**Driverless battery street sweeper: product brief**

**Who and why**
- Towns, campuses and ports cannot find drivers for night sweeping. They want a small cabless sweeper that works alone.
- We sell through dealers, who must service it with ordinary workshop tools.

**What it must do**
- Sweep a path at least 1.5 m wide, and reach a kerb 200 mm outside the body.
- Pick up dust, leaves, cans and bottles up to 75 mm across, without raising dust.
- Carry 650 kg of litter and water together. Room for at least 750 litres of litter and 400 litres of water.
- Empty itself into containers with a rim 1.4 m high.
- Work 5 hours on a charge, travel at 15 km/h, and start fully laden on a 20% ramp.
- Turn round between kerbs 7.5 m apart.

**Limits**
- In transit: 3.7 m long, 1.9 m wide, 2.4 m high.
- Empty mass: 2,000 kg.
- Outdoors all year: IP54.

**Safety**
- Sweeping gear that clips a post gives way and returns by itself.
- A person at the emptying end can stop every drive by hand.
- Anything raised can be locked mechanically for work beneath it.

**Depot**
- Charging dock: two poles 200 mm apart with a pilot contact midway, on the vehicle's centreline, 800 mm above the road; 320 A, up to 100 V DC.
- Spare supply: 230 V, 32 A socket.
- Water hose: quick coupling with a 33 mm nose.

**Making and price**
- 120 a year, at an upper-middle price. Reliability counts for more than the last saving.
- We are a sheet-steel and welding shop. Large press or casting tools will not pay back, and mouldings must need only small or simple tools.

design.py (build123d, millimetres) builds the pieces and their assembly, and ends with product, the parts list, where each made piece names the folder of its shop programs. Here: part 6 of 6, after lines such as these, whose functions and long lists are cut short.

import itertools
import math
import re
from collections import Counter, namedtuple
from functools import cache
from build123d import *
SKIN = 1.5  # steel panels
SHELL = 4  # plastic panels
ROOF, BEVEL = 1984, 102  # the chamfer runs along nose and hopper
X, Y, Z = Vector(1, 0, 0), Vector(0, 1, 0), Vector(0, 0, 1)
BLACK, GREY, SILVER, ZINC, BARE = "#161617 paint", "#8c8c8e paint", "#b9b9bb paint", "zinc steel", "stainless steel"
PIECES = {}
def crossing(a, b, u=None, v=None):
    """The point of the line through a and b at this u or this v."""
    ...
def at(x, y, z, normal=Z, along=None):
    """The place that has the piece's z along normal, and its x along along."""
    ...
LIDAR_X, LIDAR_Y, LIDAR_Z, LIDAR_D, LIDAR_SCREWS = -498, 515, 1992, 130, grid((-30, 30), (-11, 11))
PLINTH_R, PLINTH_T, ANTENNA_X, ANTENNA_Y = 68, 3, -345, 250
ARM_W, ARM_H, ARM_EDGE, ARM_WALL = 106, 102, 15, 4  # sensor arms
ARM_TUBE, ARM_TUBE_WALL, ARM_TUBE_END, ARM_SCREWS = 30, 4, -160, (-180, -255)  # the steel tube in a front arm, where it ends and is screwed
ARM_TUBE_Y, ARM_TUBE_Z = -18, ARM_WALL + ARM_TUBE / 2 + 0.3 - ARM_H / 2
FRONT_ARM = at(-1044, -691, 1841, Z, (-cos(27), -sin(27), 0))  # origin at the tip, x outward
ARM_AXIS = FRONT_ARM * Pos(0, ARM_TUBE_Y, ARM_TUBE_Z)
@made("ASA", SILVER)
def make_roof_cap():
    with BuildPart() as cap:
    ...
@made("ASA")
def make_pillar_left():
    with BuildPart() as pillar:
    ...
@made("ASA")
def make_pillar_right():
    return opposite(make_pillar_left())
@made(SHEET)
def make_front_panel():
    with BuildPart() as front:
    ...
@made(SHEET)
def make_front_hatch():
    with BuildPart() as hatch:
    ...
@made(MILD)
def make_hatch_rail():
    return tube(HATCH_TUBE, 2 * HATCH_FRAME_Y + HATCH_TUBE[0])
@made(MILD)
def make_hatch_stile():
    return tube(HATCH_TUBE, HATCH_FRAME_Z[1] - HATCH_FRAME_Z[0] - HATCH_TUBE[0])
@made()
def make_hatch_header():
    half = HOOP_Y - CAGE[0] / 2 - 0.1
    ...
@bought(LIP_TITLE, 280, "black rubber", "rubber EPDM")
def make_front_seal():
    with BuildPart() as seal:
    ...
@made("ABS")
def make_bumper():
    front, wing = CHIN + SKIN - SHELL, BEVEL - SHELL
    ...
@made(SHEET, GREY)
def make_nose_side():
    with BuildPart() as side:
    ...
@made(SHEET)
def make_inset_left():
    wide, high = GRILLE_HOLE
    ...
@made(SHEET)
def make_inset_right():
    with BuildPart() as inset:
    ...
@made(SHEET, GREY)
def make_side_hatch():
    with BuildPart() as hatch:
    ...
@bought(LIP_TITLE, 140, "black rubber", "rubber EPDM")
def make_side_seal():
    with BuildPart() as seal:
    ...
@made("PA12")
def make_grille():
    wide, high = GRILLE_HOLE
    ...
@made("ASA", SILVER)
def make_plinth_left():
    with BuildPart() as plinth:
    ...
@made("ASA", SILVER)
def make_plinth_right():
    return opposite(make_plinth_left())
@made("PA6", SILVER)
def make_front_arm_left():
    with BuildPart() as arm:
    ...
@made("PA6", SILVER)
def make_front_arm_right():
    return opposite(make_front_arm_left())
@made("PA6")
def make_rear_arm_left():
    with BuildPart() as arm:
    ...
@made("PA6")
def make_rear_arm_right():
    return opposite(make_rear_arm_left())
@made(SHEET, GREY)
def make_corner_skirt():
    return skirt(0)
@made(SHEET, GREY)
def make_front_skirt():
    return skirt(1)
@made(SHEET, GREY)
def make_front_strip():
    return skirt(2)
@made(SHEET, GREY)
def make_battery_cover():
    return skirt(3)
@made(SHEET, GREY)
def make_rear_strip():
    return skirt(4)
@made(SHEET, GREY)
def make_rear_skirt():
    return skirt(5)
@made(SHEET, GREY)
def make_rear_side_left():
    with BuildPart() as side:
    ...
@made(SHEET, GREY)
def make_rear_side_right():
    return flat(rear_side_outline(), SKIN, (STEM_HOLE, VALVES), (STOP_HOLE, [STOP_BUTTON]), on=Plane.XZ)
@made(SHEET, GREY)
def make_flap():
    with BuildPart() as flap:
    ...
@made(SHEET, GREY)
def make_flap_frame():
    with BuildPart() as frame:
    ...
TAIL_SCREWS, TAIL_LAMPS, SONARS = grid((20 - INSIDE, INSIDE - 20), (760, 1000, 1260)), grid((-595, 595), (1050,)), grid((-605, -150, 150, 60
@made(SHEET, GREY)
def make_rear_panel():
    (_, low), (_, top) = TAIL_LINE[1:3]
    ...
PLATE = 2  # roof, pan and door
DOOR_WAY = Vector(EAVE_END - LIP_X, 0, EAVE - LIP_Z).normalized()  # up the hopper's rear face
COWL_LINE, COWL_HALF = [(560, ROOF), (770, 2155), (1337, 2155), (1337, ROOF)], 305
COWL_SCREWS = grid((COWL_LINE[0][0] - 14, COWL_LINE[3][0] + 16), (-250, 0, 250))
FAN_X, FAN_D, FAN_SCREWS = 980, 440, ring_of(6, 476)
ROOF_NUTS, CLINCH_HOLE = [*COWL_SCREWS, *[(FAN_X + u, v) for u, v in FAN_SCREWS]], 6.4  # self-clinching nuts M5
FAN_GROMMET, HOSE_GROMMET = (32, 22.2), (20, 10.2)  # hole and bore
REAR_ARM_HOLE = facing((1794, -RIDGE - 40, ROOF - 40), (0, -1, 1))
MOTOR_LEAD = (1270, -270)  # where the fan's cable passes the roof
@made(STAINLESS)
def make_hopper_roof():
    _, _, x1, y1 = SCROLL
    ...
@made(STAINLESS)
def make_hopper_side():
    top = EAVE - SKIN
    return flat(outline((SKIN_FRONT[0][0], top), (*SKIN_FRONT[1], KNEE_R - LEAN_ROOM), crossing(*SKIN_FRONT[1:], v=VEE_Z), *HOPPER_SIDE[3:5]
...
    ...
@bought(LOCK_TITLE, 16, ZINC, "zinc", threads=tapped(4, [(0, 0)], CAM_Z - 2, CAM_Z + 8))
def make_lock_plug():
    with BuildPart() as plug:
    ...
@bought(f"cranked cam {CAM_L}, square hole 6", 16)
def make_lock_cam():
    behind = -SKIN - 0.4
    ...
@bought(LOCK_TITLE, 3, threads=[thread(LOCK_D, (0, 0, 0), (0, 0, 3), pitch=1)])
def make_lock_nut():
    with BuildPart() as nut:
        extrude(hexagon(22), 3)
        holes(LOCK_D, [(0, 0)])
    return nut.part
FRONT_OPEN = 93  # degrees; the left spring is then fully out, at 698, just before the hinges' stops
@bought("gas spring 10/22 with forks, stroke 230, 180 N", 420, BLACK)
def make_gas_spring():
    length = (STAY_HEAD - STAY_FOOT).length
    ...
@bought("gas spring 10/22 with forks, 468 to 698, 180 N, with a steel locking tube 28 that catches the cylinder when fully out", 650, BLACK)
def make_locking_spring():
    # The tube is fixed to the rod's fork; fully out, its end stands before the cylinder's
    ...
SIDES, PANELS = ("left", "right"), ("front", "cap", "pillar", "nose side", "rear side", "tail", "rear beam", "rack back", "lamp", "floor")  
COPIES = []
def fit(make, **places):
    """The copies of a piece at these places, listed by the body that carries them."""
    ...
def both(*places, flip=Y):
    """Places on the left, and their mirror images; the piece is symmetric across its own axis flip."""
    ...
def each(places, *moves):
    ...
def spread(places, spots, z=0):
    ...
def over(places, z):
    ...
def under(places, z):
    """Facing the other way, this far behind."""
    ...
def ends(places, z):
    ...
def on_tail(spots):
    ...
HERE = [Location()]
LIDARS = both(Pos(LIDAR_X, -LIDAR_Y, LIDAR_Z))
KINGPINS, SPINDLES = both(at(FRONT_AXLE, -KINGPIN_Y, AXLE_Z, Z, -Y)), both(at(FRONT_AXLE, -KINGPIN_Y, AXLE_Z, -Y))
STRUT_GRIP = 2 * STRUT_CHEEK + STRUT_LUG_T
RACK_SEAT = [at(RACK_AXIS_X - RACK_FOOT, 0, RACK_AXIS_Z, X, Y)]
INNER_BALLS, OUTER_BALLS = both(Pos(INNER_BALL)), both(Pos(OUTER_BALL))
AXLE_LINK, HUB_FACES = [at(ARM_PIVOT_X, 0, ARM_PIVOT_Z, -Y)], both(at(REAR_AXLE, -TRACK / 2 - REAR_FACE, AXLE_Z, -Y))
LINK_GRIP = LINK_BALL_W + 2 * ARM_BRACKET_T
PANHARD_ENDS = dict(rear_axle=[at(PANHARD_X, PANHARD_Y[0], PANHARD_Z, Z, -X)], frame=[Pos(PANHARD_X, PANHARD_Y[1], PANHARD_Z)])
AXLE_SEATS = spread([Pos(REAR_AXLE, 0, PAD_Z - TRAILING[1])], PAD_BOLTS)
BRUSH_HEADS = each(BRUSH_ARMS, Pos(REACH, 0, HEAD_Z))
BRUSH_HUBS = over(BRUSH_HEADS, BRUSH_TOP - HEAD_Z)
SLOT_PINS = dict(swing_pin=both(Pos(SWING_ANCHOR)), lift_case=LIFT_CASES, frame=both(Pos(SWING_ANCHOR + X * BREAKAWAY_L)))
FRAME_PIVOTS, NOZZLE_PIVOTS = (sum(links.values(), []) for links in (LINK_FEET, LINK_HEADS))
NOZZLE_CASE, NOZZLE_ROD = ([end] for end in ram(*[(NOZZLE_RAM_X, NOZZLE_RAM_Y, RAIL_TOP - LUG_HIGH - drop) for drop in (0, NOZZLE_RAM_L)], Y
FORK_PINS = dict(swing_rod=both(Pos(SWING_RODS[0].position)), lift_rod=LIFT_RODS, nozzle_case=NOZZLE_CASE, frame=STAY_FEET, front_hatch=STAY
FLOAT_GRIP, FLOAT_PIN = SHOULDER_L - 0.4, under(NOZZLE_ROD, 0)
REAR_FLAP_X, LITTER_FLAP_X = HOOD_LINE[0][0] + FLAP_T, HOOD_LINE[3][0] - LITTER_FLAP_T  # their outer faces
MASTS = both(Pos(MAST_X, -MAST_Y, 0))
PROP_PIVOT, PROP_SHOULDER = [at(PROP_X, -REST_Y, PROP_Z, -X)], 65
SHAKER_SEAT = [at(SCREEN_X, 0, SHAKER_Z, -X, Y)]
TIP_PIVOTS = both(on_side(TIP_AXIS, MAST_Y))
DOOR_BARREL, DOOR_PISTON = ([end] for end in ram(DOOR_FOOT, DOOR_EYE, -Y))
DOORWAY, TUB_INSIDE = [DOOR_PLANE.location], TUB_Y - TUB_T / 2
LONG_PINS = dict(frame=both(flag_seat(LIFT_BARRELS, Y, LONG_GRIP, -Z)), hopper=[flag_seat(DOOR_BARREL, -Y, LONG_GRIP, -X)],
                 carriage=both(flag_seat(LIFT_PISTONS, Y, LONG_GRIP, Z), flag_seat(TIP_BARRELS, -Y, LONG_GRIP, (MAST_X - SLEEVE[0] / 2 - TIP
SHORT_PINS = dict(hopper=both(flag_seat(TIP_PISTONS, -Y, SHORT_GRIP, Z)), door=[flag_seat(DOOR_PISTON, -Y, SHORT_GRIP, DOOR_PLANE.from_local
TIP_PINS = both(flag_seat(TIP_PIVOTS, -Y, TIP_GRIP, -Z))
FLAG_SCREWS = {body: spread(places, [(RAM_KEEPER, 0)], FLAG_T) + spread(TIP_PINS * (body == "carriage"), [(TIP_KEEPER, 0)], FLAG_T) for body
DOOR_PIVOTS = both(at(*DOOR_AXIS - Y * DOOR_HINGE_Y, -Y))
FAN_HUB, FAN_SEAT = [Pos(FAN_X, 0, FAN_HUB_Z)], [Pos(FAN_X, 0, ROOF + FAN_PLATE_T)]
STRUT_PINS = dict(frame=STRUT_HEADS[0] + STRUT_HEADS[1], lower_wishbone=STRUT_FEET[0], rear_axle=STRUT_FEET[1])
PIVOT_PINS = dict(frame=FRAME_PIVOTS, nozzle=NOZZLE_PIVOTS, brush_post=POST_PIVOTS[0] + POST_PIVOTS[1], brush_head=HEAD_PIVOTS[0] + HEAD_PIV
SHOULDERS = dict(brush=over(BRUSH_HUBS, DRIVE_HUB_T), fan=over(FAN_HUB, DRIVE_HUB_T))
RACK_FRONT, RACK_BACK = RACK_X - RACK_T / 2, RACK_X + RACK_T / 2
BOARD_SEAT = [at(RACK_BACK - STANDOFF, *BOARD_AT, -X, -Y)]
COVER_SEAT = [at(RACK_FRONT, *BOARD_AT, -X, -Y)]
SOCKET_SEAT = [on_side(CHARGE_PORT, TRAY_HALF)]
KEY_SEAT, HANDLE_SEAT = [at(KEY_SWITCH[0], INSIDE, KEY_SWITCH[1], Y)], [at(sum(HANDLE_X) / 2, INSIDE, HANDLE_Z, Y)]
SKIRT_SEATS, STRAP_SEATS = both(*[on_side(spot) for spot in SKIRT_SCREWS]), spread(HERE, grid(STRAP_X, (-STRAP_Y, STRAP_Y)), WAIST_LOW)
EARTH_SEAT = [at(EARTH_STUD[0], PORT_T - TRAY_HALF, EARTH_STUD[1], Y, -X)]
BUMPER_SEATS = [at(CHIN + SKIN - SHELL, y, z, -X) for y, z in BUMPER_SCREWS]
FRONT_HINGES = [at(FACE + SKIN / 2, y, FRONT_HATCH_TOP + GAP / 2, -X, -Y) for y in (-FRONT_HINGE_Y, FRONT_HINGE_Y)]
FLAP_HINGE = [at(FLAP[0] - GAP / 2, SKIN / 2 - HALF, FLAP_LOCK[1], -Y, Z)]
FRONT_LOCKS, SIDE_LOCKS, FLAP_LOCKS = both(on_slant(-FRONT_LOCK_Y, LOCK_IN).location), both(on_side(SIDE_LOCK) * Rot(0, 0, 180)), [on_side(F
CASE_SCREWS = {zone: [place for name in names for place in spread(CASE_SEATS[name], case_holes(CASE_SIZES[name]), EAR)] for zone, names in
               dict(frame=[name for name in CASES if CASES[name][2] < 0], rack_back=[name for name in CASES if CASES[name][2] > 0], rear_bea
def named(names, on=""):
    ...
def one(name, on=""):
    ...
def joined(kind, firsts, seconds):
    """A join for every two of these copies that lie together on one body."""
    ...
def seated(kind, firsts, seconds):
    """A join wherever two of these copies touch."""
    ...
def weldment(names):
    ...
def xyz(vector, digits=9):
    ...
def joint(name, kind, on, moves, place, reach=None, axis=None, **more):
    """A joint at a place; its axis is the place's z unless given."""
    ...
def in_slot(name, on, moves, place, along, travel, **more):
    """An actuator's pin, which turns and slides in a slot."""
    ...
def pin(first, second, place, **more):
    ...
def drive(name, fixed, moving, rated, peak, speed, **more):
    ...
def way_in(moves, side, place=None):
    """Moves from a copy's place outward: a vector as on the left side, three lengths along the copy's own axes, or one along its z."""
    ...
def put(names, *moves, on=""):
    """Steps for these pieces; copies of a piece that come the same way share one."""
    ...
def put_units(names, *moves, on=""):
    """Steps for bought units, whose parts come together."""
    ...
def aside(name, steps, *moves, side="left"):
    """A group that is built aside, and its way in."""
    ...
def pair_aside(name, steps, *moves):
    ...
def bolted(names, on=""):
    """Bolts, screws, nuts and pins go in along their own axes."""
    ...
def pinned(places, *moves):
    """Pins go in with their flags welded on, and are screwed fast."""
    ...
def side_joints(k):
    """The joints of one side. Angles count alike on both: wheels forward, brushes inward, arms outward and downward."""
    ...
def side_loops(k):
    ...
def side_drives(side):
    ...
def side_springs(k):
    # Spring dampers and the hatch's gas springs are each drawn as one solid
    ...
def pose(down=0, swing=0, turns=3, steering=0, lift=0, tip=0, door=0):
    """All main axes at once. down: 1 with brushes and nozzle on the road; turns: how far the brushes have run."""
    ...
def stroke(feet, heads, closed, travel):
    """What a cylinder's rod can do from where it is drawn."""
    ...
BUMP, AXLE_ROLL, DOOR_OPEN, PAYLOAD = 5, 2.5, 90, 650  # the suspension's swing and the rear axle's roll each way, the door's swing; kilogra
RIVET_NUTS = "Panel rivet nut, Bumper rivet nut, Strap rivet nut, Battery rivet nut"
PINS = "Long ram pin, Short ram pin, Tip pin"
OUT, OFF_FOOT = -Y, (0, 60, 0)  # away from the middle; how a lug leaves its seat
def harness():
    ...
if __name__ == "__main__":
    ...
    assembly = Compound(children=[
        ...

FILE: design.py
        *fit(pivot_bolt("Link bolt", KINGPIN, 80), frame=over(AXLE_LINK, LINK_GRIP / 2)),  # Link bolt
        *fit(fastener("Link nut", "ISO7040 M20"), frame=under(AXLE_LINK, LINK_GRIP / 2)),  # Link nut
        *fit(pivot_bolt("Strut bolt", PIVOT, 70), **{body: over(places, STRUT_GRIP / 2) for body, places in STRUT_PINS.items()}),  # Strut bolt
        *fit(fastener("Strut nut", "ISO7040 M12"), **{body: under(places, STRUT_GRIP / 2) for body, places in STRUT_PINS.items()}),  # Strut nut
        *fit(shoulder_screw("Pivot bolt", PIVOT, PIVOT_L), **{body: over(places, -PIVOT_L / 2) for body, places in PIVOT_PINS.items()}),  # Pivot bolt
        *fit(fastener("Pivot nut", "ISO7040 M10"), **{body: under(places, PIVOT_L / 2) for body, places in PIVOT_PINS.items()}),  # Pivot nut
        *fit(shoulder_screw("Prop screw", PIVOT, PROP_SHOULDER), frame=over(PROP_PIVOT, PROP_X - REST_X - REST_POST[0] / 2)),  # Prop screw
        *fit(fastener("Prop nut", "ISO7040 M10"), frame=under(PROP_PIVOT, REST_X + REST_POST[0] / 2 - PROP_X)),  # Prop nut
        *fit(shoulder_screw("Slot pin", 10, PIVOT_L), **{body: over(places, -PIVOT_L / 2) for body, places in SLOT_PINS.items()}),  # Slot pin
        *fit(fastener("Slot nut", "ISO7040 M8"), **{body: under(places, PIVOT_L / 2) for body, places in SLOT_PINS.items()}),  # Slot nut
        *fit(shoulder_screw("Fork bolt", 10, FORK_BOLT_L), **{body: over(places, -FORK_BOLT_L / 2) for body, places in FORK_PINS.items()}),  # Fork bolt
        *fit(shoulder_screw("Float bolt", 10, SHOULDER_L), nozzle_rod=over(FLOAT_PIN, -SHOULDER_L / 2)),  # Float bolt
        *fit(fastener("Float nut", "ISO7040 M8"), nozzle_rod=under(FLOAT_PIN, SHOULDER_L / 2)),  # Float nut
        *fit(fastener("Fork nut", "ISO7040 M8"), **{body: under(places, FORK_BOLT_L / 2) for body, places in FORK_PINS.items()}),  # Fork nut
        *fit(fastener("Ball stud nut", "ISO7040 M12"), rack=under(INNER_BALLS, BALL_RISE + STEER_ARM_T), knuckle=under(OUTER_BALLS, BALL_RISE + STEER_ARM_T)),  # Ball stud nut
        *fit(fastener("Panhard nut", "ISO7040 M12"), **{body: under(end, BALL_RISE + STEER_ARM_T) for body, end in PANHARD_ENDS.items()}),  # Panhard nut
        *fit(fastener("Flag screw", "ISO4762 M6x12"), **FLAG_SCREWS),  # Flag screw
        *fit(fastener("Rack bolt", "ISO4017 M10x20"), frame=spread(RACK_SEAT, RACK_BOLTS, 10)),  # Rack bolt
        *fit(fastener("Caliper bolt", "ISO4017 M10x25"), knuckle=under(spread(SPINDLES, CALIPER_BOLTS), 10 - CALIPER_SEAT)),  # Caliper bolt
        *fit(fastener("Disc screw", "ISO4762 M8x20"), front_wheel=under(spread(SPINDLES, DISC_BOLTS), DISC_T - HUB_IN)),  # Disc screw
        *fit(fastener("Wheel bolt", "ISO4017 M12x20", DARK_ZINC), front_wheel=spread(SPINDLES, FRONT_BOLTS, HUB_FACE + WHEEL_T), rear_wheel=spread(HUB_FACES, REAR_BOLTS, WHEEL_T)),  # Wheel bolt
        *fit(pivot_bolt("Axle bolt", 12, 80), rear_axle=under(AXLE_SEATS, 0)),  # Axle bolt
        *fit(fastener("Motor screw", "ISO4762 M8x20"), brush_head=under(spread(BRUSH_HEADS, GEARBOX_BOLTS), HEAD_T), hopper=under(spread(FAN_SEAT, FAN_MOTOR_BOLTS), FAN_PLATE_T)),  # Motor screw
        *fit(fastener("Shaft screw", "ISO4762 M8x20"), **{body: under(places, DRIVE_HUB_L + END_WASHER_T) for body, places in SHOULDERS.items()}),  # Shaft screw
        *fit(fastener("Brush screw", "ISO4762 M8x25"), brush=under(spread(BRUSH_HUBS, DRIVE_HUB_BOLTS), BRUSH_DISC)),  # Brush screw
        *fit(fastener("Shaker screw", "ISO4762 M6x12", BARE), hopper=under(spread(SHAKER_SEAT, SHAKER_SCREWS), SKIN)),  # Shaker screw
        *fit(fastener("Fan plate screw", "ISO4762 M5x12", BARE), hopper=spread(FAN_SEAT, FAN_SCREWS)),  # Fan plate screw
        *fit(fastener("Cowl screw", "ISO7380 M5x8", DARK_ZINC), hopper=spread(HERE, COWL_SCREWS, ROOF + SKIN)),  # Cowl screw
        *fit(fastener("Strip screw", "ISO7380 M5x12", BARE), nozzle=[at(REAR_FLAP_X + PLATE, y, z, X) for y, z in FLAP_SCREWS] + [at(LITTER_FLAP_X - PLATE, y, z, -X) for y, z in LITTER_SCREWS]),  # Strip screw
        *fit(fastener("Battery bolt", "ISO4017 M10x25"), frame=spread(HERE, BATTERY_BOLTS, BATTERY_LOW + BATTERY_FOOT)),  # Battery bolt
        *fit(fastener("Strap screw", "ISO4762 M8x20"), frame=over(STRAP_SEATS, FLOOR_T + 3)),  # Strap screw

        *fit(fastener("Floor screw", "ISO4762 M8x16"), frame=under(spread([Pos(PACK_X, 0, 0)], PACK_BOLTS) + spread([Pos(*PUMP, 0)], PUMP_BOLTS), -WAIST_TOP)),  # Floor screw
        *fit(fastener("Case screw", "ISO4762 M6x10"), **CASE_SCREWS),  # Case screw
        *fit(fastener("Board screw", "ISO7380 M3x6"), frame=spread(BOARD_SEAT, BOARD_HOLES, BOARD_T)),  # Board screw
        *fit(fastener("Cover screw", "ISO4762 M6x10"), frame=spread(COVER_SEAT, COVER_SCREWS, EAR)),  # Cover screw
        *fit(fastener("Socket screw", "ISO7380 M5x12"), frame=spread(SOCKET_SEAT, PORT_SCREWS, 5)),  # Socket screw
        *fit(fastener("Head bush screw", "ISO10642 M5x12"), frame=ends(each(MASTS, at(0, 0, POST_TOP - PAD_L / 2, X)), SLEEVE[0] / 2 - SLEEVE[2] - 0.8)),  # Head bush screw
        *fit(fastener("Foot bush screw", "ISO4026 M8x10"), carriage=ends(each(MASTS, at(0, 0, SLEEVE_LOW + PAD_L / 2, X)), SLEEVE[0] / 2 + 1)),  # Foot bush screw
        *fit(fastener("Socket set screw", "ISO4026 M8x10"), frame=both(ARM_AXIS * at(-SOCKET_FROM - SOCKET_L / 2, ARM_TUBE / 2 + 10, 0, Y))),  # Socket set screw
        *fit(fastener("Arm screw", "ISO7380 M5x10", DARK_ZINC), frame=both(*[FRONT_ARM * at(x, ARM_TUBE_Y, -ARM_H / 2, -Z) for x in ARM_SCREWS])),  # Arm screw
        *fit(fastener("Lidar screw", "ISO4762 M4x10"), frame=under(spread(LIDARS, LIDAR_SCREWS), PLINTH_T)),  # Lidar screw
        *fit(fastener("Handle screw", "ISO7380 M5x10"), frame=under(spread(HANDLE_SEAT, HANDLE_FEET), SKIN)),  # Handle screw
        *fit(fastener("Skirt screw", "ISO7380 M5x12", DARK_ZINC), frame=SKIRT_SEATS),  # Skirt screw
        *fit(fastener("Tail screw", "ISO7380 M5x12", DARK_ZINC), frame=on_tail(TAIL_SCREWS)),  # Tail screw
        *fit(make_bumper_washer, frame=BUMPER_SEATS),  # Bumper washer
        *fit(fastener("Bumper screw", "ISO7380 M6x20", DARK_ZINC), frame=over(BUMPER_SEATS, WASHER_T)),  # Bumper screw
        *fit(rivet_nut("Panel rivet nut", 5, 9.8), frame=over(SKIRT_SEATS + on_tail(TAIL_SCREWS), -SKIN)),  # Panel rivet nut
        *fit(rivet_nut("Bumper rivet nut", 6, 11.2), frame=over(BUMPER_SEATS, -SHELL)),  # Bumper rivet nut
        *fit(rivet_nut("Strap rivet nut", 8, 14), frame=STRAP_SEATS),  # Strap rivet nut
        *fit(rivet_nut("Battery rivet nut", 10, 17.9), frame=spread(HERE, BATTERY_BOLTS, BATTERY_LOW)),  # Battery rivet nut
        *fit(make_earth_terminal, frame=EARTH_SEAT),  # Earth terminal
        *fit(fastener("Earth screw", "ISO4762 M6x8"), frame=over(EARTH_SEAT, WASHER_T)),  # Earth screw
        *fit(make_clinch_nut, hopper=[at(x, y, ROOF - PLATE, -Z, Y) for x, y in ROOF_NUTS], nozzle=[at(HOOD_LINE[0][0] - PLATE, y, z, -X) for y, z in FLAP_SCREWS] + [at(HOOD_LINE[3][0] + PLATE, y, z, X) for y, z in LITTER_SCREWS]),  # Clinch nut
        *fit(grommet("Fan grommet", *FAN_GROMMET), hopper=[Pos(*MOTOR_LEAD, ROOF), at(FAN_WAY[0], -TUB_INSIDE, FAN_WAY[1], Y)]),  # Fan grommet
        *fit(grommet("Hose grommet", *HOSE_GROMMET), hopper=[at(x, TUB_INSIDE, z, -Y) for x, z in DOOR_WAYS] + both(REAR_ARM_HOLE.location)),  # Hose grommet
        *fit(grommet("Pan grommet", *PAN_GROMMET, PAN_T), hopper=both(on_floor(LEAD_HOLE[0], -LEAD_HOLE[1]).location)),  # Pan grommet
        *fit(grommet("Floor grommet", *FLOOR_GROMMET, FLOOR_T, membrane=True), frame=spread(HERE, FLOOR_WAYS, FLOOR_TOP)),  # Floor grommet
        *fit(grommet("Rack grommet", *RACK_GROMMET, RACK_T), frame=[at(RACK_FRONT, y, z, -X) for y, z in RACK_WAYS]),  # Rack grommet
    ])

    CHASSIS = ("Rail, Outrigger, Bearer, Front beam, Rear beam, Waist rail left, Waist rail right, Sill, Front stay, Rear stay, Floor bearer, Battery tray, Battery slide, Mid post, Tail post, Slope rail, Hoop, Nose post, "
               "Nose bulkhead, Nose floor, Tank deck, Tank stop, Mudguard, Arm shelf, Arm socket, Port bracket, Electronics rack, Axle bulkhead, Arm bracket, Brush hanger, Nozzle bridge, Duct, Duct flange, Rest post, Rest cap, Mast post, "
               "Axle gusset, Mast gusset, Belly plate, Link lug, Panhard hanger, Lamp bracket, Prop stop")
    LINKS = ("Lower wishbone, Upper wishbone, Eye, Strut lug, Yoke, Yoke lug, Knuckle block, Stub axle, Steering arm, Caliper plate, Pivot block, Post cheek, Lift tab, Swing lever, Swing anchor, Brush link, Actuator tab, Head cheek, Head plate, "
             "Guard ring, Link eye, Arm beam, Trailing arm left, Trailing arm right, Panhard tab, Crush sleeve, Mast sleeve, Carriage beam, Ram lug, Tip bracket, Pivot ear")
    NOZZLE = "Nozzle hood, Nozzle end, Nozzle saddle, Throat, Low cheek, High cheek, Nozzle tab"
    HOPPER = ("Hopper pan, Hopper roof, Hopper side, Tub wall left, Tub wall right, Door frame, Hopper cheek, Pivot boss, Riser, Deflector, Filter deck, Filter wall, Screen header, Fan scroll, Inlet plate, Hinge lug, Door ram lug, Filter rod, "
              "Hopper rib, Rest rib, Sill ramp, Inlet ring, Hopper door, Door rib, Horn rib, Door stile, Door eye, Door horn")
    # Panels are bonded with an elastic adhesive, whose bead lies beside the faces that touch and is not drawn
    joins = [
        *weldment(f"{CHASSIS}, {LINKS}"), *weldment(NOZZLE), *weldment(HOPPER), *joined("weld", "Cowl", "Cowl side"), *weldment("Front hatch, Hatch rail, Hatch stile, Actuator tab"),
        *seated("crimp", RIVET_NUTS, "Waist rail left, Waist rail right, Sill, Front stay, Rear stay, Tail post, Front beam, Outrigger, Bearer, Battery slide"),  # set by pulling
        *joined("press", "Clinch nut", "Hopper roof, Nozzle hood"), *joined("press", "Vent stud", "Inset left, Inset right"), *seated("clamp", "Hose clip, Duct, Throat", "Hose cuff"),
        *seated("snap", "Fan grommet, Hose grommet, Pan grommet, Floor grommet, Rack grommet", "Hopper roof, Tub wall left, Tub wall right, Hopper pan, Nose floor, Electronics rack"),
        *joined("weld", "Fixed leaf, Moving leaf, Hatch stop", "Front panel, Front hatch, Nose side, Side hatch, Rear side left, Flap"), *joined("weld", "Hatch header", "Front panel, Fixed leaf"),
        *joined("press", "Pivot bush", "Door eye, Brush link, Nozzle link"), *joined("press", "Block bush", "Eye, Knuckle block, Pivot block"), *joined("press", "Tip bush", "Pivot boss"),
        *joined("press", "Inner bearing cup, Outer bearing cup, Hub seal, Hub cap", "Front hub"), *joined("press", "Standoff", "Electronics rack"), *joined("weld", "Tank fitting, Tank drain, Level sensor, Standpipe", "Water tank"),
        *joined("glue", "Duct seal", "Duct flange"), *joined("glue", "Door seal", "Hopper door"), *joined("glue", "Front seal", "Front panel"), *joined("glue", "Side seal", "Nose side"),
        *joined("glue", "Nose side", "Waist rail left, Waist rail right, Nose post"), *joined("weld", "Ram pin flag, Tip pin flag", PINS), *joined("snap", "Door plug", "Hopper door"),
        *joined("glue", "Rear side left, Rear side right", "Waist rail left, Waist rail right, Slope rail, Mid post, Tail post"), *joined("glue", "Front panel", "Front beam, Hoop"),
        *joined("glue", "Roof cap, Hatch header", "Hoop"), *joined("glue", "Inset left, Inset right, Pillar left, Pillar right, Roof cap", "Nose side"), *joined("glue", "Pillar left, Pillar right", "Front panel"),
        *joined("glue", "Grille", "Inset left, Inset right"), *joined("glue", "Plinth left, Plinth right, Front arm left, Front arm right", "Roof cap"),
        *joined("glue", "Rear arm left, Rear arm right", "Hopper roof"), *joined("glue", "Flap frame", "Rear side left"), *joined("glue", "Spray liner", "Mudguard"),
    ]
    joints = [
        joint("steering", "slide", "frame", "rack", Pos(RACK_AXIS_X, 0, RACK_AXIS_Z), (-RACK_TRAVEL, RACK_TRAVEL), Y),
        joint("rear axle", "ball", "frame", "rear axle", AXLE_LINK[0], range={"turn": [-BUMP, BUMP], "tilt": [-AXLE_ROLL, AXLE_ROLL], "lean": [-AXLE_ROLL, AXLE_ROLL]}),
        joint("panhard rod", "ball", "frame", "panhard rod", PANHARD_ENDS["frame"][0], (-15, 15)),
        joint("nozzle", "hinge", "frame", "left nozzle link", FRAME_PIVOTS[0], (0, NOZZLE_SWING), Y, after={"nozzle float.slide": 0}),
        in_slot("nozzle float", "nozzle", "nozzle rod", NOZZLE_ROD[0], -Z, FLOAT, after={"nozzle": 0}, holds_by="load"),
        joint("right nozzle link", "hinge", "frame", "right nozzle link", FRAME_PIVOTS[1]),
        joint("top link", "hinge", "frame", "top link", FRAME_PIVOTS[2]),
        joint("nozzle hood", "hinge", "left nozzle link", "nozzle", NOZZLE_PIVOTS[0]),
        joint("nozzle rod", "slide", "nozzle rod", "nozzle case", NOZZLE_ROD[0], stroke(NOZZLE_CASE, NOZZLE_ROD, ACTUATOR_CLOSED, 125), Z, holds_by=[one("Actuator rod", "nozzle"), one("Actuator case", "nozzle")]),
        joint("hopper lift", "slide", "frame", "carriage", Pos(MAST_X, 0, SLEEVE_LOW), (0, LIFT), Z),
        joint("hopper tip", "hinge", "carriage", "hopper", TIP_PIVOTS[1], (0, TIP), after={"hopper lift": LIFT}),
        joint("hopper door", "hinge", "hopper", "door", DOOR_PIVOTS[0], (0, DOOR_OPEN)),
        joint("door barrel", "hinge", "hopper", "door barrel", DOOR_BARREL[0]),
        joint("door rod", "slide", "door barrel", "door rod", DOOR_PISTON[0], stroke(DOOR_BARREL, DOOR_PISTON, DOOR_RAM_CLOSED, 200), X),
        joint("fan", "hinge", "hopper", "fan", FAN_HUB[0], axis=Z),
        joint("front hatch", "hinge", "frame", "front hatch", FRONT_HINGES[0], (0, FRONT_OPEN), Y, after={"left front lock": 90, "right front lock": 90}),
        joint("flap", "hinge", "frame", "flap", FLAP_HINGE[0], (0, HATCH_OPEN), -Z, after={"flap lock": 90}, holds_by="hand"),
        joint("flap lock", "hinge", "flap", "flap lock", FLAP_LOCKS[0], (0, 90), holds_by=[one("Lock plug", "flap"), one("Lock barrel", "flap")]),
        joint("prop", "hinge", "frame", "prop", PROP_PIVOT[0], (0, PROP_UP), X, after={"hopper lift": LIFT}),
        *side_joints(0), *side_joints(1),
    ]
    # One motor drives both rear wheels through the differential, and each is given half its torque
    # Lift and tip have two cylinders each; the left one is named and the rating is that of both
    drives = [
        *side_drives("left"), *side_drives("right"),
        drive("steering", one("Steering housing"), one("Steering bar"), 4000, 6000, 45),
        drive("nozzle", one("Actuator case", "nozzle"), one("Actuator rod", "nozzle"), 330, 330, 6, brake=True),
        drive("hopper lift", one("Cylinder barrel", "mast"), one("Cylinder rod", "mast"), 40000, 40000, 35, brake=True),
        drive("hopper tip", one("Cylinder barrel", "tip"), one("Cylinder rod", "tip"), 8850, 8850, 6, brake=True),  # at full tip; 15400 from rest
        drive("hopper door", one("Door cylinder barrel"), one("Door cylinder rod"), 720, 720, 18, brake=True),
        drive("fan", one("Fan motor"), one("Fan motor shaft"), 13, 26, 22800),
    ]

    def wishbone(name):
        return lambda side: [*put(name, on=side), *put("Eye", Z * 60, on=f"{side} {name.lower()}"), *put("Strut lug", OFF_FOOT, on=f"{side} {name.lower()}"), *bushed(f"{side} {name.lower()}"),
                             *[{"put": [c.name], **way_in([200], side, c.place)} for c in named("Inner sleeve, Outer sleeve", side) if (c.place.position.Z < AXLE_Z) == ("Lower" in name)]]

    def bushed(on):
        return put("Block bush", KING_BUSH[2] + 2, on=on)

    def nozzle_link(on):
        return [*put("Nozzle link", on=on), *bolted("Pivot bush", on)]

    def knuckle(side):
        return [*put("Knuckle block", on=side), *put("Stub axle", 70, on=side), *put("Steering arm", X * 40, on=side), *put("Caliper plate", X * -40, on=side), *bolted("Block bush", f"{side} knuckle")]

    def hub(side):
        return [*put("Front hub", on=side), *put_units("Inner bearing cup, Inner bearing cone", 50, on=side), *put("Hub seal", -30, on=side), *put("Bearing spacer", 110, on=side), *put_units("Outer bearing cup, Outer bearing cone", 70, on=side),
                *put("Brake disc", -30, on=side), *bolted("Disc screw", side)]

    def keyed(on):
        return [*put("Key", (20, 0, 0), on=on), *put("Drive hub, Impeller", -100, on=on), *bolted("Shaft washer, Shaft screw", on)]

    def brush_arm(side):
        post, head, ahead = f"{side} brush post", f"{side} brush head", Plane(BRUSH_ARM).x_dir * 100
        link = lambda on: aside(on, [*put("Brush link", on=on), *put("Lift tab", OFF_FOOT, on=on), *bolted("Pivot bush", on)], ahead, side=side)
        carrier = [*put("Head plate", on=side), *put("Head cheek", 40, on=side), *put("Guard ring", -40, on=side), *bolted("Water jet, Panel nut", head),
                   *put_units("Brush motor, Brush motor shaft", 120, on=side), *bolted("Motor screw", head), *keyed(f"{side} brush$")]
        return [*put("Pivot block", on=post), *put("Post cheek", Z * -260, on=side), *put("Swing lever", OFF_FOOT, on=side), *bolted("Block bush", post),
                *link(f"{side} lower link"), *link(f"{side} upper link"), *bolted("Pivot bolt, Pivot nut", post), *aside(head, carrier, ahead, side=side), *bolted("Pivot bolt, Pivot nut", head),
                *put_units("Actuator case, Actuator rod", ahead * 0.6 + Z * 20, on=f"{side} lift"),
                *bolted("Fork bolt, Fork nut", f"{side} lift"), *put("Pin spacer", Z * 100, on=f"{side} lift"), *bolted("Slot pin, Slot nut", f"{side} lift")]

    def hatch(name, frame, on, way):
        """A hatch with what is welded to it and beside it, and then its lock."""
        return [*put("Hatch stop", -30, on=frame), *put(name, way, on=on), *put_units("Fixed leaf, Moving leaf", -30, on=f"{frame}|{on}"),
                *put("Hatch rail, Hatch stile, Hatch header, Front seal", X * 60, on=f"{frame}|{on}"), *put("Side seal", OUT * -30, on=frame), *put("Actuator tab", OFF_FOOT, on=on),
                *put_units("Lock barrel, Lock plug", 30, on=on), *bolted("Lock nut", on), *put("Lock cam", -30, on=on), *bolted("Cam screw", on)]

    def nose_side(side):
        return [*put("Nose side", on=side), *hatch("Side hatch", f"{side} nose side", f"{side} side", OUT * 30), *put(f"Inset {side}", OUT * -30), *put("Vent stud", -20, on=side),
                *put("Grille, Camera, Marker lamp, Key switch, Handle", 40, on=f"{side} (frame|nose)"), *bolted("Panel nut, Handle screw, Vent fan, Vent nut", f"{side} (frame|nose)")]

    def stop_button(side):
        return [*put_units("Stop button body, Stop button head", 80, on=side), *put("Stop button ring", 60, on=side)]

    chassis = [
        *put("Rail", Z * 10), *put("Outrigger, Bearer, Front beam, Nozzle bridge", Z * 100), *put("Rear beam, Battery tray, Axle bulkhead", Z * -100), *put("Arm bracket, Brush hanger, Axle gusset, Mast gusset, Belly plate, Panhard hanger", Z * -450), *put("Panhard tab", Z * -40, on="frame"),
        *put("Battery slide", OUT * 1400), *put("Sill", OUT * 100), *put("Waist rail left, Waist rail right, Floor bearer, Tank deck, Tank stop", Z * 100), *put("Front stay, Rear stay, Mudguard", OUT * 200),
        *put("Yoke", X * -100, on="frame"), *put("Duct", Z * 400), *put("Duct flange, Nose floor, Rest post, Rest cap, Mast post, Lamp bracket", Z * 200), *put("Prop stop", Y * 40),
        *put("Mid post, Nose post, Tail post, Electronics rack, Hoop", Z * 200), *put("Slope rail", OUT * 100), *put("Port bracket", Y * 40), *put("Arm shelf", X * -300), *put("Arm socket", Z * 200),
        *put("Nose bulkhead", Z * 1100), *put("Strut lug, Actuator tab, Ram lug, Link lug", OFF_FOOT, on="frame"), *put("Swing anchor", OUT * 100), *bolted(f"Standoff, Hopper buffer, {RIVET_NUTS}"), *put("Duct seal", Z * 200), *put("Floor grommet, Rack grommet", 20),
        *put("Spray liner", Vector(-100, 0, -100)), *put("Prop", Z * 200), *put("Prop washer", OUT * 200), *bolted("Prop screw, Prop nut"), *put("Horn", 60, on="frame"), *bolted("Panel nut", "floor"),
    ]
    front_corners = [
        *pair_aside("upper wishbone", wishbone("Upper wishbone"), OUT * 600), *put("Front strut, Rear strut", -500), *pair_aside("lower wishbone", wishbone("Lower wishbone"), OUT * 600), *bolted("Wishbone bolt"),
        *pair_aside("yoke", lambda side: [*put("Yoke", on=f"{side} yoke"), *put("Yoke lug", OFF_FOOT, on=side)], OUT * 300), *bolted("Yoke bolt, Wishbone nut"),
        *pair_aside("knuckle", knuckle, OUT * 300), *bolted("Kingpin, Kingpin nut", "yoke"), *put_units("Steering housing, Steering bar", Z * -400), *put("Rack bolt", 140),
        *[{"put": [c.name for c in named("Tie rod, Ball stud", side)], **way_in([Z * 60], side)} for side in SIDES], *bolted("Ball stud nut"),
        *pair_aside("hub", hub, OUT * 200), *put("Axle washer, Axle nut, Hub cap", 60), *put("Caliper", X * -80), *bolted("Caliper bolt"),
    ]
    a_frame = [*put("Arm beam"), *put("Trailing arm left, Trailing arm right", X * 40), *bolted("Crush sleeve"), *put("Panhard tab", Z * 40, on="axle"), *put_units("Link eye, Link ball", X * -40)]
    rear_axle = [{"put": [c.name for c in named("Axle housing, Half shaft")]}, *aside("axle frame", a_frame, Z * -60), *bolted("Axle bolt")]
    nozzle = [*put("Nozzle hood"), *bolted("Clinch nut", "nozzle"), *put("Nozzle end", OUT * 40), *put("Nozzle saddle, Throat, Low cheek, High cheek, Nozzle tab", Z * 40),
              *put("Nozzle flap", X * 40), *put("Litter flap", X * -40), *put("Flap strip", Z * -120), *bolted("Strip screw, Water jet, Panel nut", "nozzle"), *put("Nozzle wheel", 40), *bolted("Wheel screw")]
    carriage = [*put("Carriage beam"), *put("Mast sleeve", OUT * 60), *put("Ram lug, Tip bracket", OFF_FOOT, on="carriage"), *put("Pivot ear", Z * 100)]
    fan = [*put("Fan plate"), *put_units("Fan motor, Fan motor shaft", 100), *bolted("Motor screw", "hopper"), *keyed("fan")]
    door = [*put("Hopper door"), *put("Door rib, Door stile, Horn rib, Door horn", OFF_FOOT), *put("Door eye", DOOR_PLANE.z_dir * 50), *bolted("Pivot bush", "door"), *put("Door seal", -20)]
    through_hand_hole = Y * -50, DOOR_WAY * (HAND_HOLE_AT - DOOR_PLANE.to_local_coords(DOOR_EYE).Y), Y * 50, DOOR_PLANE.z_dir * 200
    hopper = [
        *put("Hopper pan"), *put("Hopper cheek", Z * -100), *put("Pivot boss", 120), *put("Tub wall left, Tub wall right, Riser, Rest rib, Sill ramp", Z * 100),
        *aside("deck", [*put("Filter deck"), *put("Deflector", Z * -40), *put("Hopper rib", Z * 40, on="deck")], Z * 600),
        *put("Filter wall, Screen header", Z * 400), *put("Door ram lug", OFF_FOOT), *put("Filter rod", X * 500), *put("Hopper rib", Z * 100, on="doorway"), *put("Door frame", 200), *put("Hinge lug", OFF_FOOT),
        *aside("roof", [*put("Hopper roof"), *bolted("Clinch nut", "hopper"), *put("Hopper rib", Z * -40, on="roof"), *put("Fan scroll", Z * -120), *aside("inlet", [*put("Inlet plate"), *put("Inlet ring", 20)], Z * -120)], Z * 200),
        *put("Hopper side", OUT * 60), *bolted("Tip bush"), *put("Fan grommet, Hose grommet, Pan grommet", 20),
        *put_units("Door cylinder barrel, Door cylinder rod", X * 800), *pinned(LONG_PINS["hopper"], 70),
        *put("Filter cartridge", X * 800), *aside("screen", [*put("Leaf screen"), *put("Filter shaker", 40), *bolted("Shaker screw")], X * 800), *put("Wing nut", X * 800),
        *aside("door", door, X * 20, Vector(28, 0, 11), X * 250), *bolted("Pivot bolt, Pivot nut", "hopper"),
        *pinned(SHORT_PINS["door"], *through_hand_hole), *put("Door plug", 40),
        *aside("fan", fan, Z * 200), *bolted("Fan plate screw"), *aside("cowl", [*put("Cowl"), *put("Cowl side", OUT * 40)], Z * 200), *bolted("Cowl screw"),
        *aside("carriage", carriage, Z * -200), *pinned(TIP_PINS, 160), *put_units("Cylinder barrel, Cylinder rod", Vector(-60, 0, -16), Vector(-200, 0, -200), on="tip"),
        *pinned(SHORT_PINS["hopper"] + LONG_PINS["carriage"][1::2], 150),
    ]
    front = [*put("Front panel"), *hatch("Front hatch", "front$", "front (hatch|lock)", X * -100)]
    cap = [*put("Roof cap"), *put("Camera, Antenna", 40, on="cap|frame"), *bolted("Panel nut", "cap"),
           *[step for side in SIDES for step in aside(f"{side} lidar", [*put(f"Plinth {side}"), *put("Lidar", 40, on=side), *bolted("Lidar screw", side)], Z * 100)]]
    tail = [*put("Rear panel"), *put("Tail lamp, Sonar, Dock contacts, Water inlet", 40), *put("Horn", 40, on="tail"), *put_units("Mast bolt guide, Mast bolt", 40),
            *bolted("Panel nut", "tail")]
    # Each weldment is coated as a whole before bushes, rivet nuts and seals go in; cables and hoses are laid before the panels close. Neither has a step here
    order = [
        *chassis, *put("Hydraulic pack, Water pump", OUT * 1100), *bolted("Floor screw"), *put("Traction inverter", 20, Z * -200), *bolted("Case screw", "rear beam"), *front_corners,
        *aside("rear axle", rear_axle, Z * -450), *bolted("Link bolt, Link nut"), {"put": [c.name for c in named("Panhard rod, Panhard stud")], **way_in([Z * 60], "left")}, *bolted("Panhard nut"),
        *put("Strut bolt", 80), *put("Strut nut", 34, on="frame|axle"), *put("Strut nut", 150, on="wishbone"), *put("Battery", OUT * 1400), *bolted("Battery bolt"),
        *[step for on in ("top link", "left nozzle link", "right nozzle link") for step in aside(on, nozzle_link(on), X * 92, Z * -600)], *bolted("Pivot bolt", "frame"), *put("Pivot nut", 20, X * 120, Z * -600, on="frame"),
        *put_units("Actuator case, Actuator rod", X * 30, Z * -600, on="nozzle"), *bolted("Fork bolt, Fork nut", "nozzle"), *put("Hose clip", Z * -600, on="frame"), {"put": [c.name for c in named("Suction hose, Hose cuff")], **way_in([Z * -600], "left")}, *put("Hose clip", Z * -300, on="nozzle"),
        *aside("nozzle", nozzle, Z * -700), *bolted("Pivot bolt, Float bolt, Float nut", "nozzle"), *put("Pivot nut", 18, X * -120, Z * -700, on="nozzle"), *pair_aside("brush arm", brush_arm, X * -110, Z * -500), *bolted("Kingpin, Kingpin nut", "frame"),
        *put_units("Breakaway tube, Breakaway rod", OUT * 60), *put_units("Actuator case, Actuator rod", (0, -25, 0), on="swing"), *put("Pin spacer", X * 30 + OUT * 60, on="swing|frame"),
        *put("Slot pin", 76, OUT * 80, Z * -700, on="swing|frame"), *bolted("Slot nut", "swing|frame"),
        *put("Gas spring, Locking spring", X * -60), *put("Fork bolt", 36, X * -400, on="swing"), *bolted("Fork bolt", "frame"), *bolted("Fork nut", "swing|frame"), *put("Brush", -200), *bolted("Brush screw"),
        *aside("tank", [*put("Water tank"), *bolted("Tank fitting, Tank drain, Level sensor"), *put("Standpipe", -700)], Z * 800), *put("Tank strap", Z * 800), *bolted("Strap screw"), *put("Charger, Backup battery, Brake unit", 80, OUT * 1000), *put("Case screw", 200, on="back"),
        *put("Power box", 200, Z * 40, 400), *put("Driving computer, Vehicle controller, Safety relay, Fan inverter, Brush driver, Converter, Drive contactor, Io board", 500), *put("Case screw, Board screw, Board cover, Cover screw", 500, on="frame"),
        *put("Charging socket", 100), *bolted("Socket screw, Earth terminal, Earth screw"), *put("Foot bush, Floating foot bush", Z * 800), *put("Head bush, Floating head bush", Z * 100), *bolted("Head bush screw"), *aside("hopper", hopper, Z * 1500), *bolted("Foot bush screw"),
        *put_units("Cylinder barrel, Cylinder rod", X * 200, on="mast"), *pinned(LONG_PINS["frame"] + LONG_PINS["carriage"][::2], 60, X * 200),
        *aside("front", front, X * -200), *put_units("Headlamp, Headlamp ring", 100), *bolted("Panel nut", "lamp"), *bolted("Fork bolt, Fork nut", "hatch"), *aside("cap", cap, Vector(-300, 0, 300)),
        *pair_aside("pillar", lambda side: [*put(f"Pillar {side}"), *put("Amber lamp", 40, on=side), *bolted("Panel nut", f"{side} pillar")], Vector(-100, -100, 0)),
        *put("Arm tube", -450), *put("Socket set screw", 400), *pair_aside("nose side", nose_side, OUT * 100),
        *aside("left rear side", [*put("Rear side left"), *hatch("Flap", "rear side", "flap", OUT * 30), *put("Flap frame", OUT * 30), *stop_button("left")], OUT * 100),
        *aside("right rear side", [*put("Rear side right"), *put("Spray valve", 40), *bolted("Panel nut", "rear side"), *stop_button("right")], OUT * 100, side="right"), *aside("tail", tail, X * 100), *bolted("Tail screw"),
        *put("Front arm left, Front arm right", (300, 0, 0)), *put("Rear arm left, Rear arm right", Z * 100), *put("Arm screw", 30), *put("Arm camera, Camera screw", 60),
        *put("Corner skirt, Front skirt, Front strip, Battery cover, Rear strip, Rear skirt", OUT * 300), *bolted("Skirt screw"), *put("Bumper", X * -400), *bolted("Bumper washer, Bumper screw"),
        *put_units("Front wheel, Tyre", 300, on="front"), *put_units("Rear wheel, Tyre", 300, on="rear"), *bolted("Wheel bolt"),
    ]

    # Supply. 76.8 V, 590 A peak and 190 A lasting: battery to power box on two 70 mm2 cores. Its two contactors feed the traction inverter (350 A, 2 x 50 mm2), the fan inverter (150 A, 2 x 25 mm2),
    #   the hydraulic pack (40 A) and both brush drivers (15 A); the converter (20 A) and the charger (85 A, 2 x 25 mm2) are fused ahead of them.
    # Docking contacts, 320 A: two 120 mm2 cores to the battery's own charge port. The BMS closes its contactors only when the dock answers on the pilot contact; until then the contacts are dead.
    # 230 V, 32 A: socket to charger, 3 x 6 mm2. The socket's earth has its own stud on the chassis.
    # 24 V, 50 A: converter and backup battery (2 x 10 mm2), behind the key switch, to computer, controller, safety relay and brake unit, and through the drive contactor to steering rack (25 A) and I/O board (16 A).
    # Traction motor: three cores, and a lead for resolver and parking brake, from the traction inverter. Fan motor (3 x 16 mm2) and brush motors, with Hall sensors: one hybrid cable each from their drivers.
    # I/O board: five actuators (24 V and CAN), the pack's selector valves, water pump and filter shaker. The cylinders' stroke sensors plug into the pack.
    # Controller: head and marker lamps, each amber lamp, each rear lamp's four lights, horn, reversing sounder, vent fans, sonars and level sensor. All these stay alive in a stop.
    # Computer: lidars (Ethernet), cameras and antennas (coax). CAN joins controller, computer, BMS, charger, drivers, rack, brake unit, hydraulic pack and board.
    # Both stop buttons and the controller's watchdog go to the safety relay. It drops the 76.8 V contactors and the drive contactor, so every drive is dead, and tells the controller; the parking brake then closes.
    # Plugs, ties and hose ends, and the tees where one hose feeds both rear drums or two cables share a stem, are not drawn
    product = {
        "name": "Autonomous street sweeper", "yearly": 120, "pieces": PIECES,
        "bodies": {body: [c.name for c in COPIES if c.body == body] for body in dict.fromkeys(c.body for c in COPIES)},
        "joins": joins, "joints": joints, "loops": [*side_loops(0), *side_loops(1), pin("door rod", "door", DOOR_PISTON[0]), pin("panhard rod", "rear axle", PANHARD_ENDS["rear_axle"][0], type="ball"),
                                                     pin("right nozzle link", "nozzle", NOZZLE_PIVOTS[1]), pin("top link", "nozzle", NOZZLE_PIVOTS[2]), pin("nozzle case", "frame", NOZZLE_CASE[0])],
        "springs": [*side_springs(0), *side_springs(1), {"copy": one("Suction hose"), "from": ["nozzle", [DUCT_X, 0, HOSE_LOW]], "to": ["frame", [DUCT_X, 0, HOSE_LOW + HOSE_L]]}], "drives": drives,
        "rolls": {"along": [-1, 0, 0], "wheels": [[f"{side} {axle} wheel", one("Tyre", f"{side} {axle}")] for axle in ("front", "rear") for side in SIDES]},
        "order": order,
        "show": [
            {"move": pose(down=1, turns=0), "seconds": 0.7},
            {"move": {**pose(down=1, swing=SWING_OUT - 5, turns=1.25), "roll": 600}, "seconds": 1.2, "steady": True},
            {"move": {**pose(down=1, swing=2 - SWING_IN, turns=2.5), "roll": 1200}, "seconds": 1.2, "steady": True},
            {"move": pose(down=1, steering=RACK_TRAVEL - 4), "seconds": 0.7},
            {"move": pose(lift=LIFT), "seconds": 0.9},
            {"move": pose(lift=LIFT, tip=TIP - 2, door=DOOR_OPEN - 4), "seconds": 1.4},
        ],
        "carries": [{"on": ["Hopper pan-1"], "newtons": 6400}, {"on": ["Water tank-1"], "newtons": 5000}],  # each at its own most; litter and water together weigh no more than the payload
        "tools": [{"on": "Hopper pan-1", "at": [1000, 0, crossing(*PAN_FLOOR, u=1000)[1]], "payload_kg": PAYLOAD}, *[{"on": c.name, "at": xyz(c.place.position), "payload_kg": 5} for c in named("Brush")]],
        "cables": harness(),  # hoses are among them; a lead with several cores is one line
        "spec": {"size": [3330, 1720, 2165], "grams": 1750000, "volts": 76.8, "watts": 6000, "run_hours": 5, "ip": 54,
                 "flows": [{"of": "air", "bar": 0.05, "in": [DUCT_X, 0, HOOD_TOP + 10], "out": [DUCT_X, 0, RISER_TOP - 10], "bore": 150},  # from the nozzle into the hopper
                           {"of": "air", "bar": 0.05, "in": [FILTER_X - 20, *FILTERS[0]], "out": [COWL_LINE[3][0] - 10, 0, ROOF + 60], "bore": 60}]},  # from the filters through the fan
    }
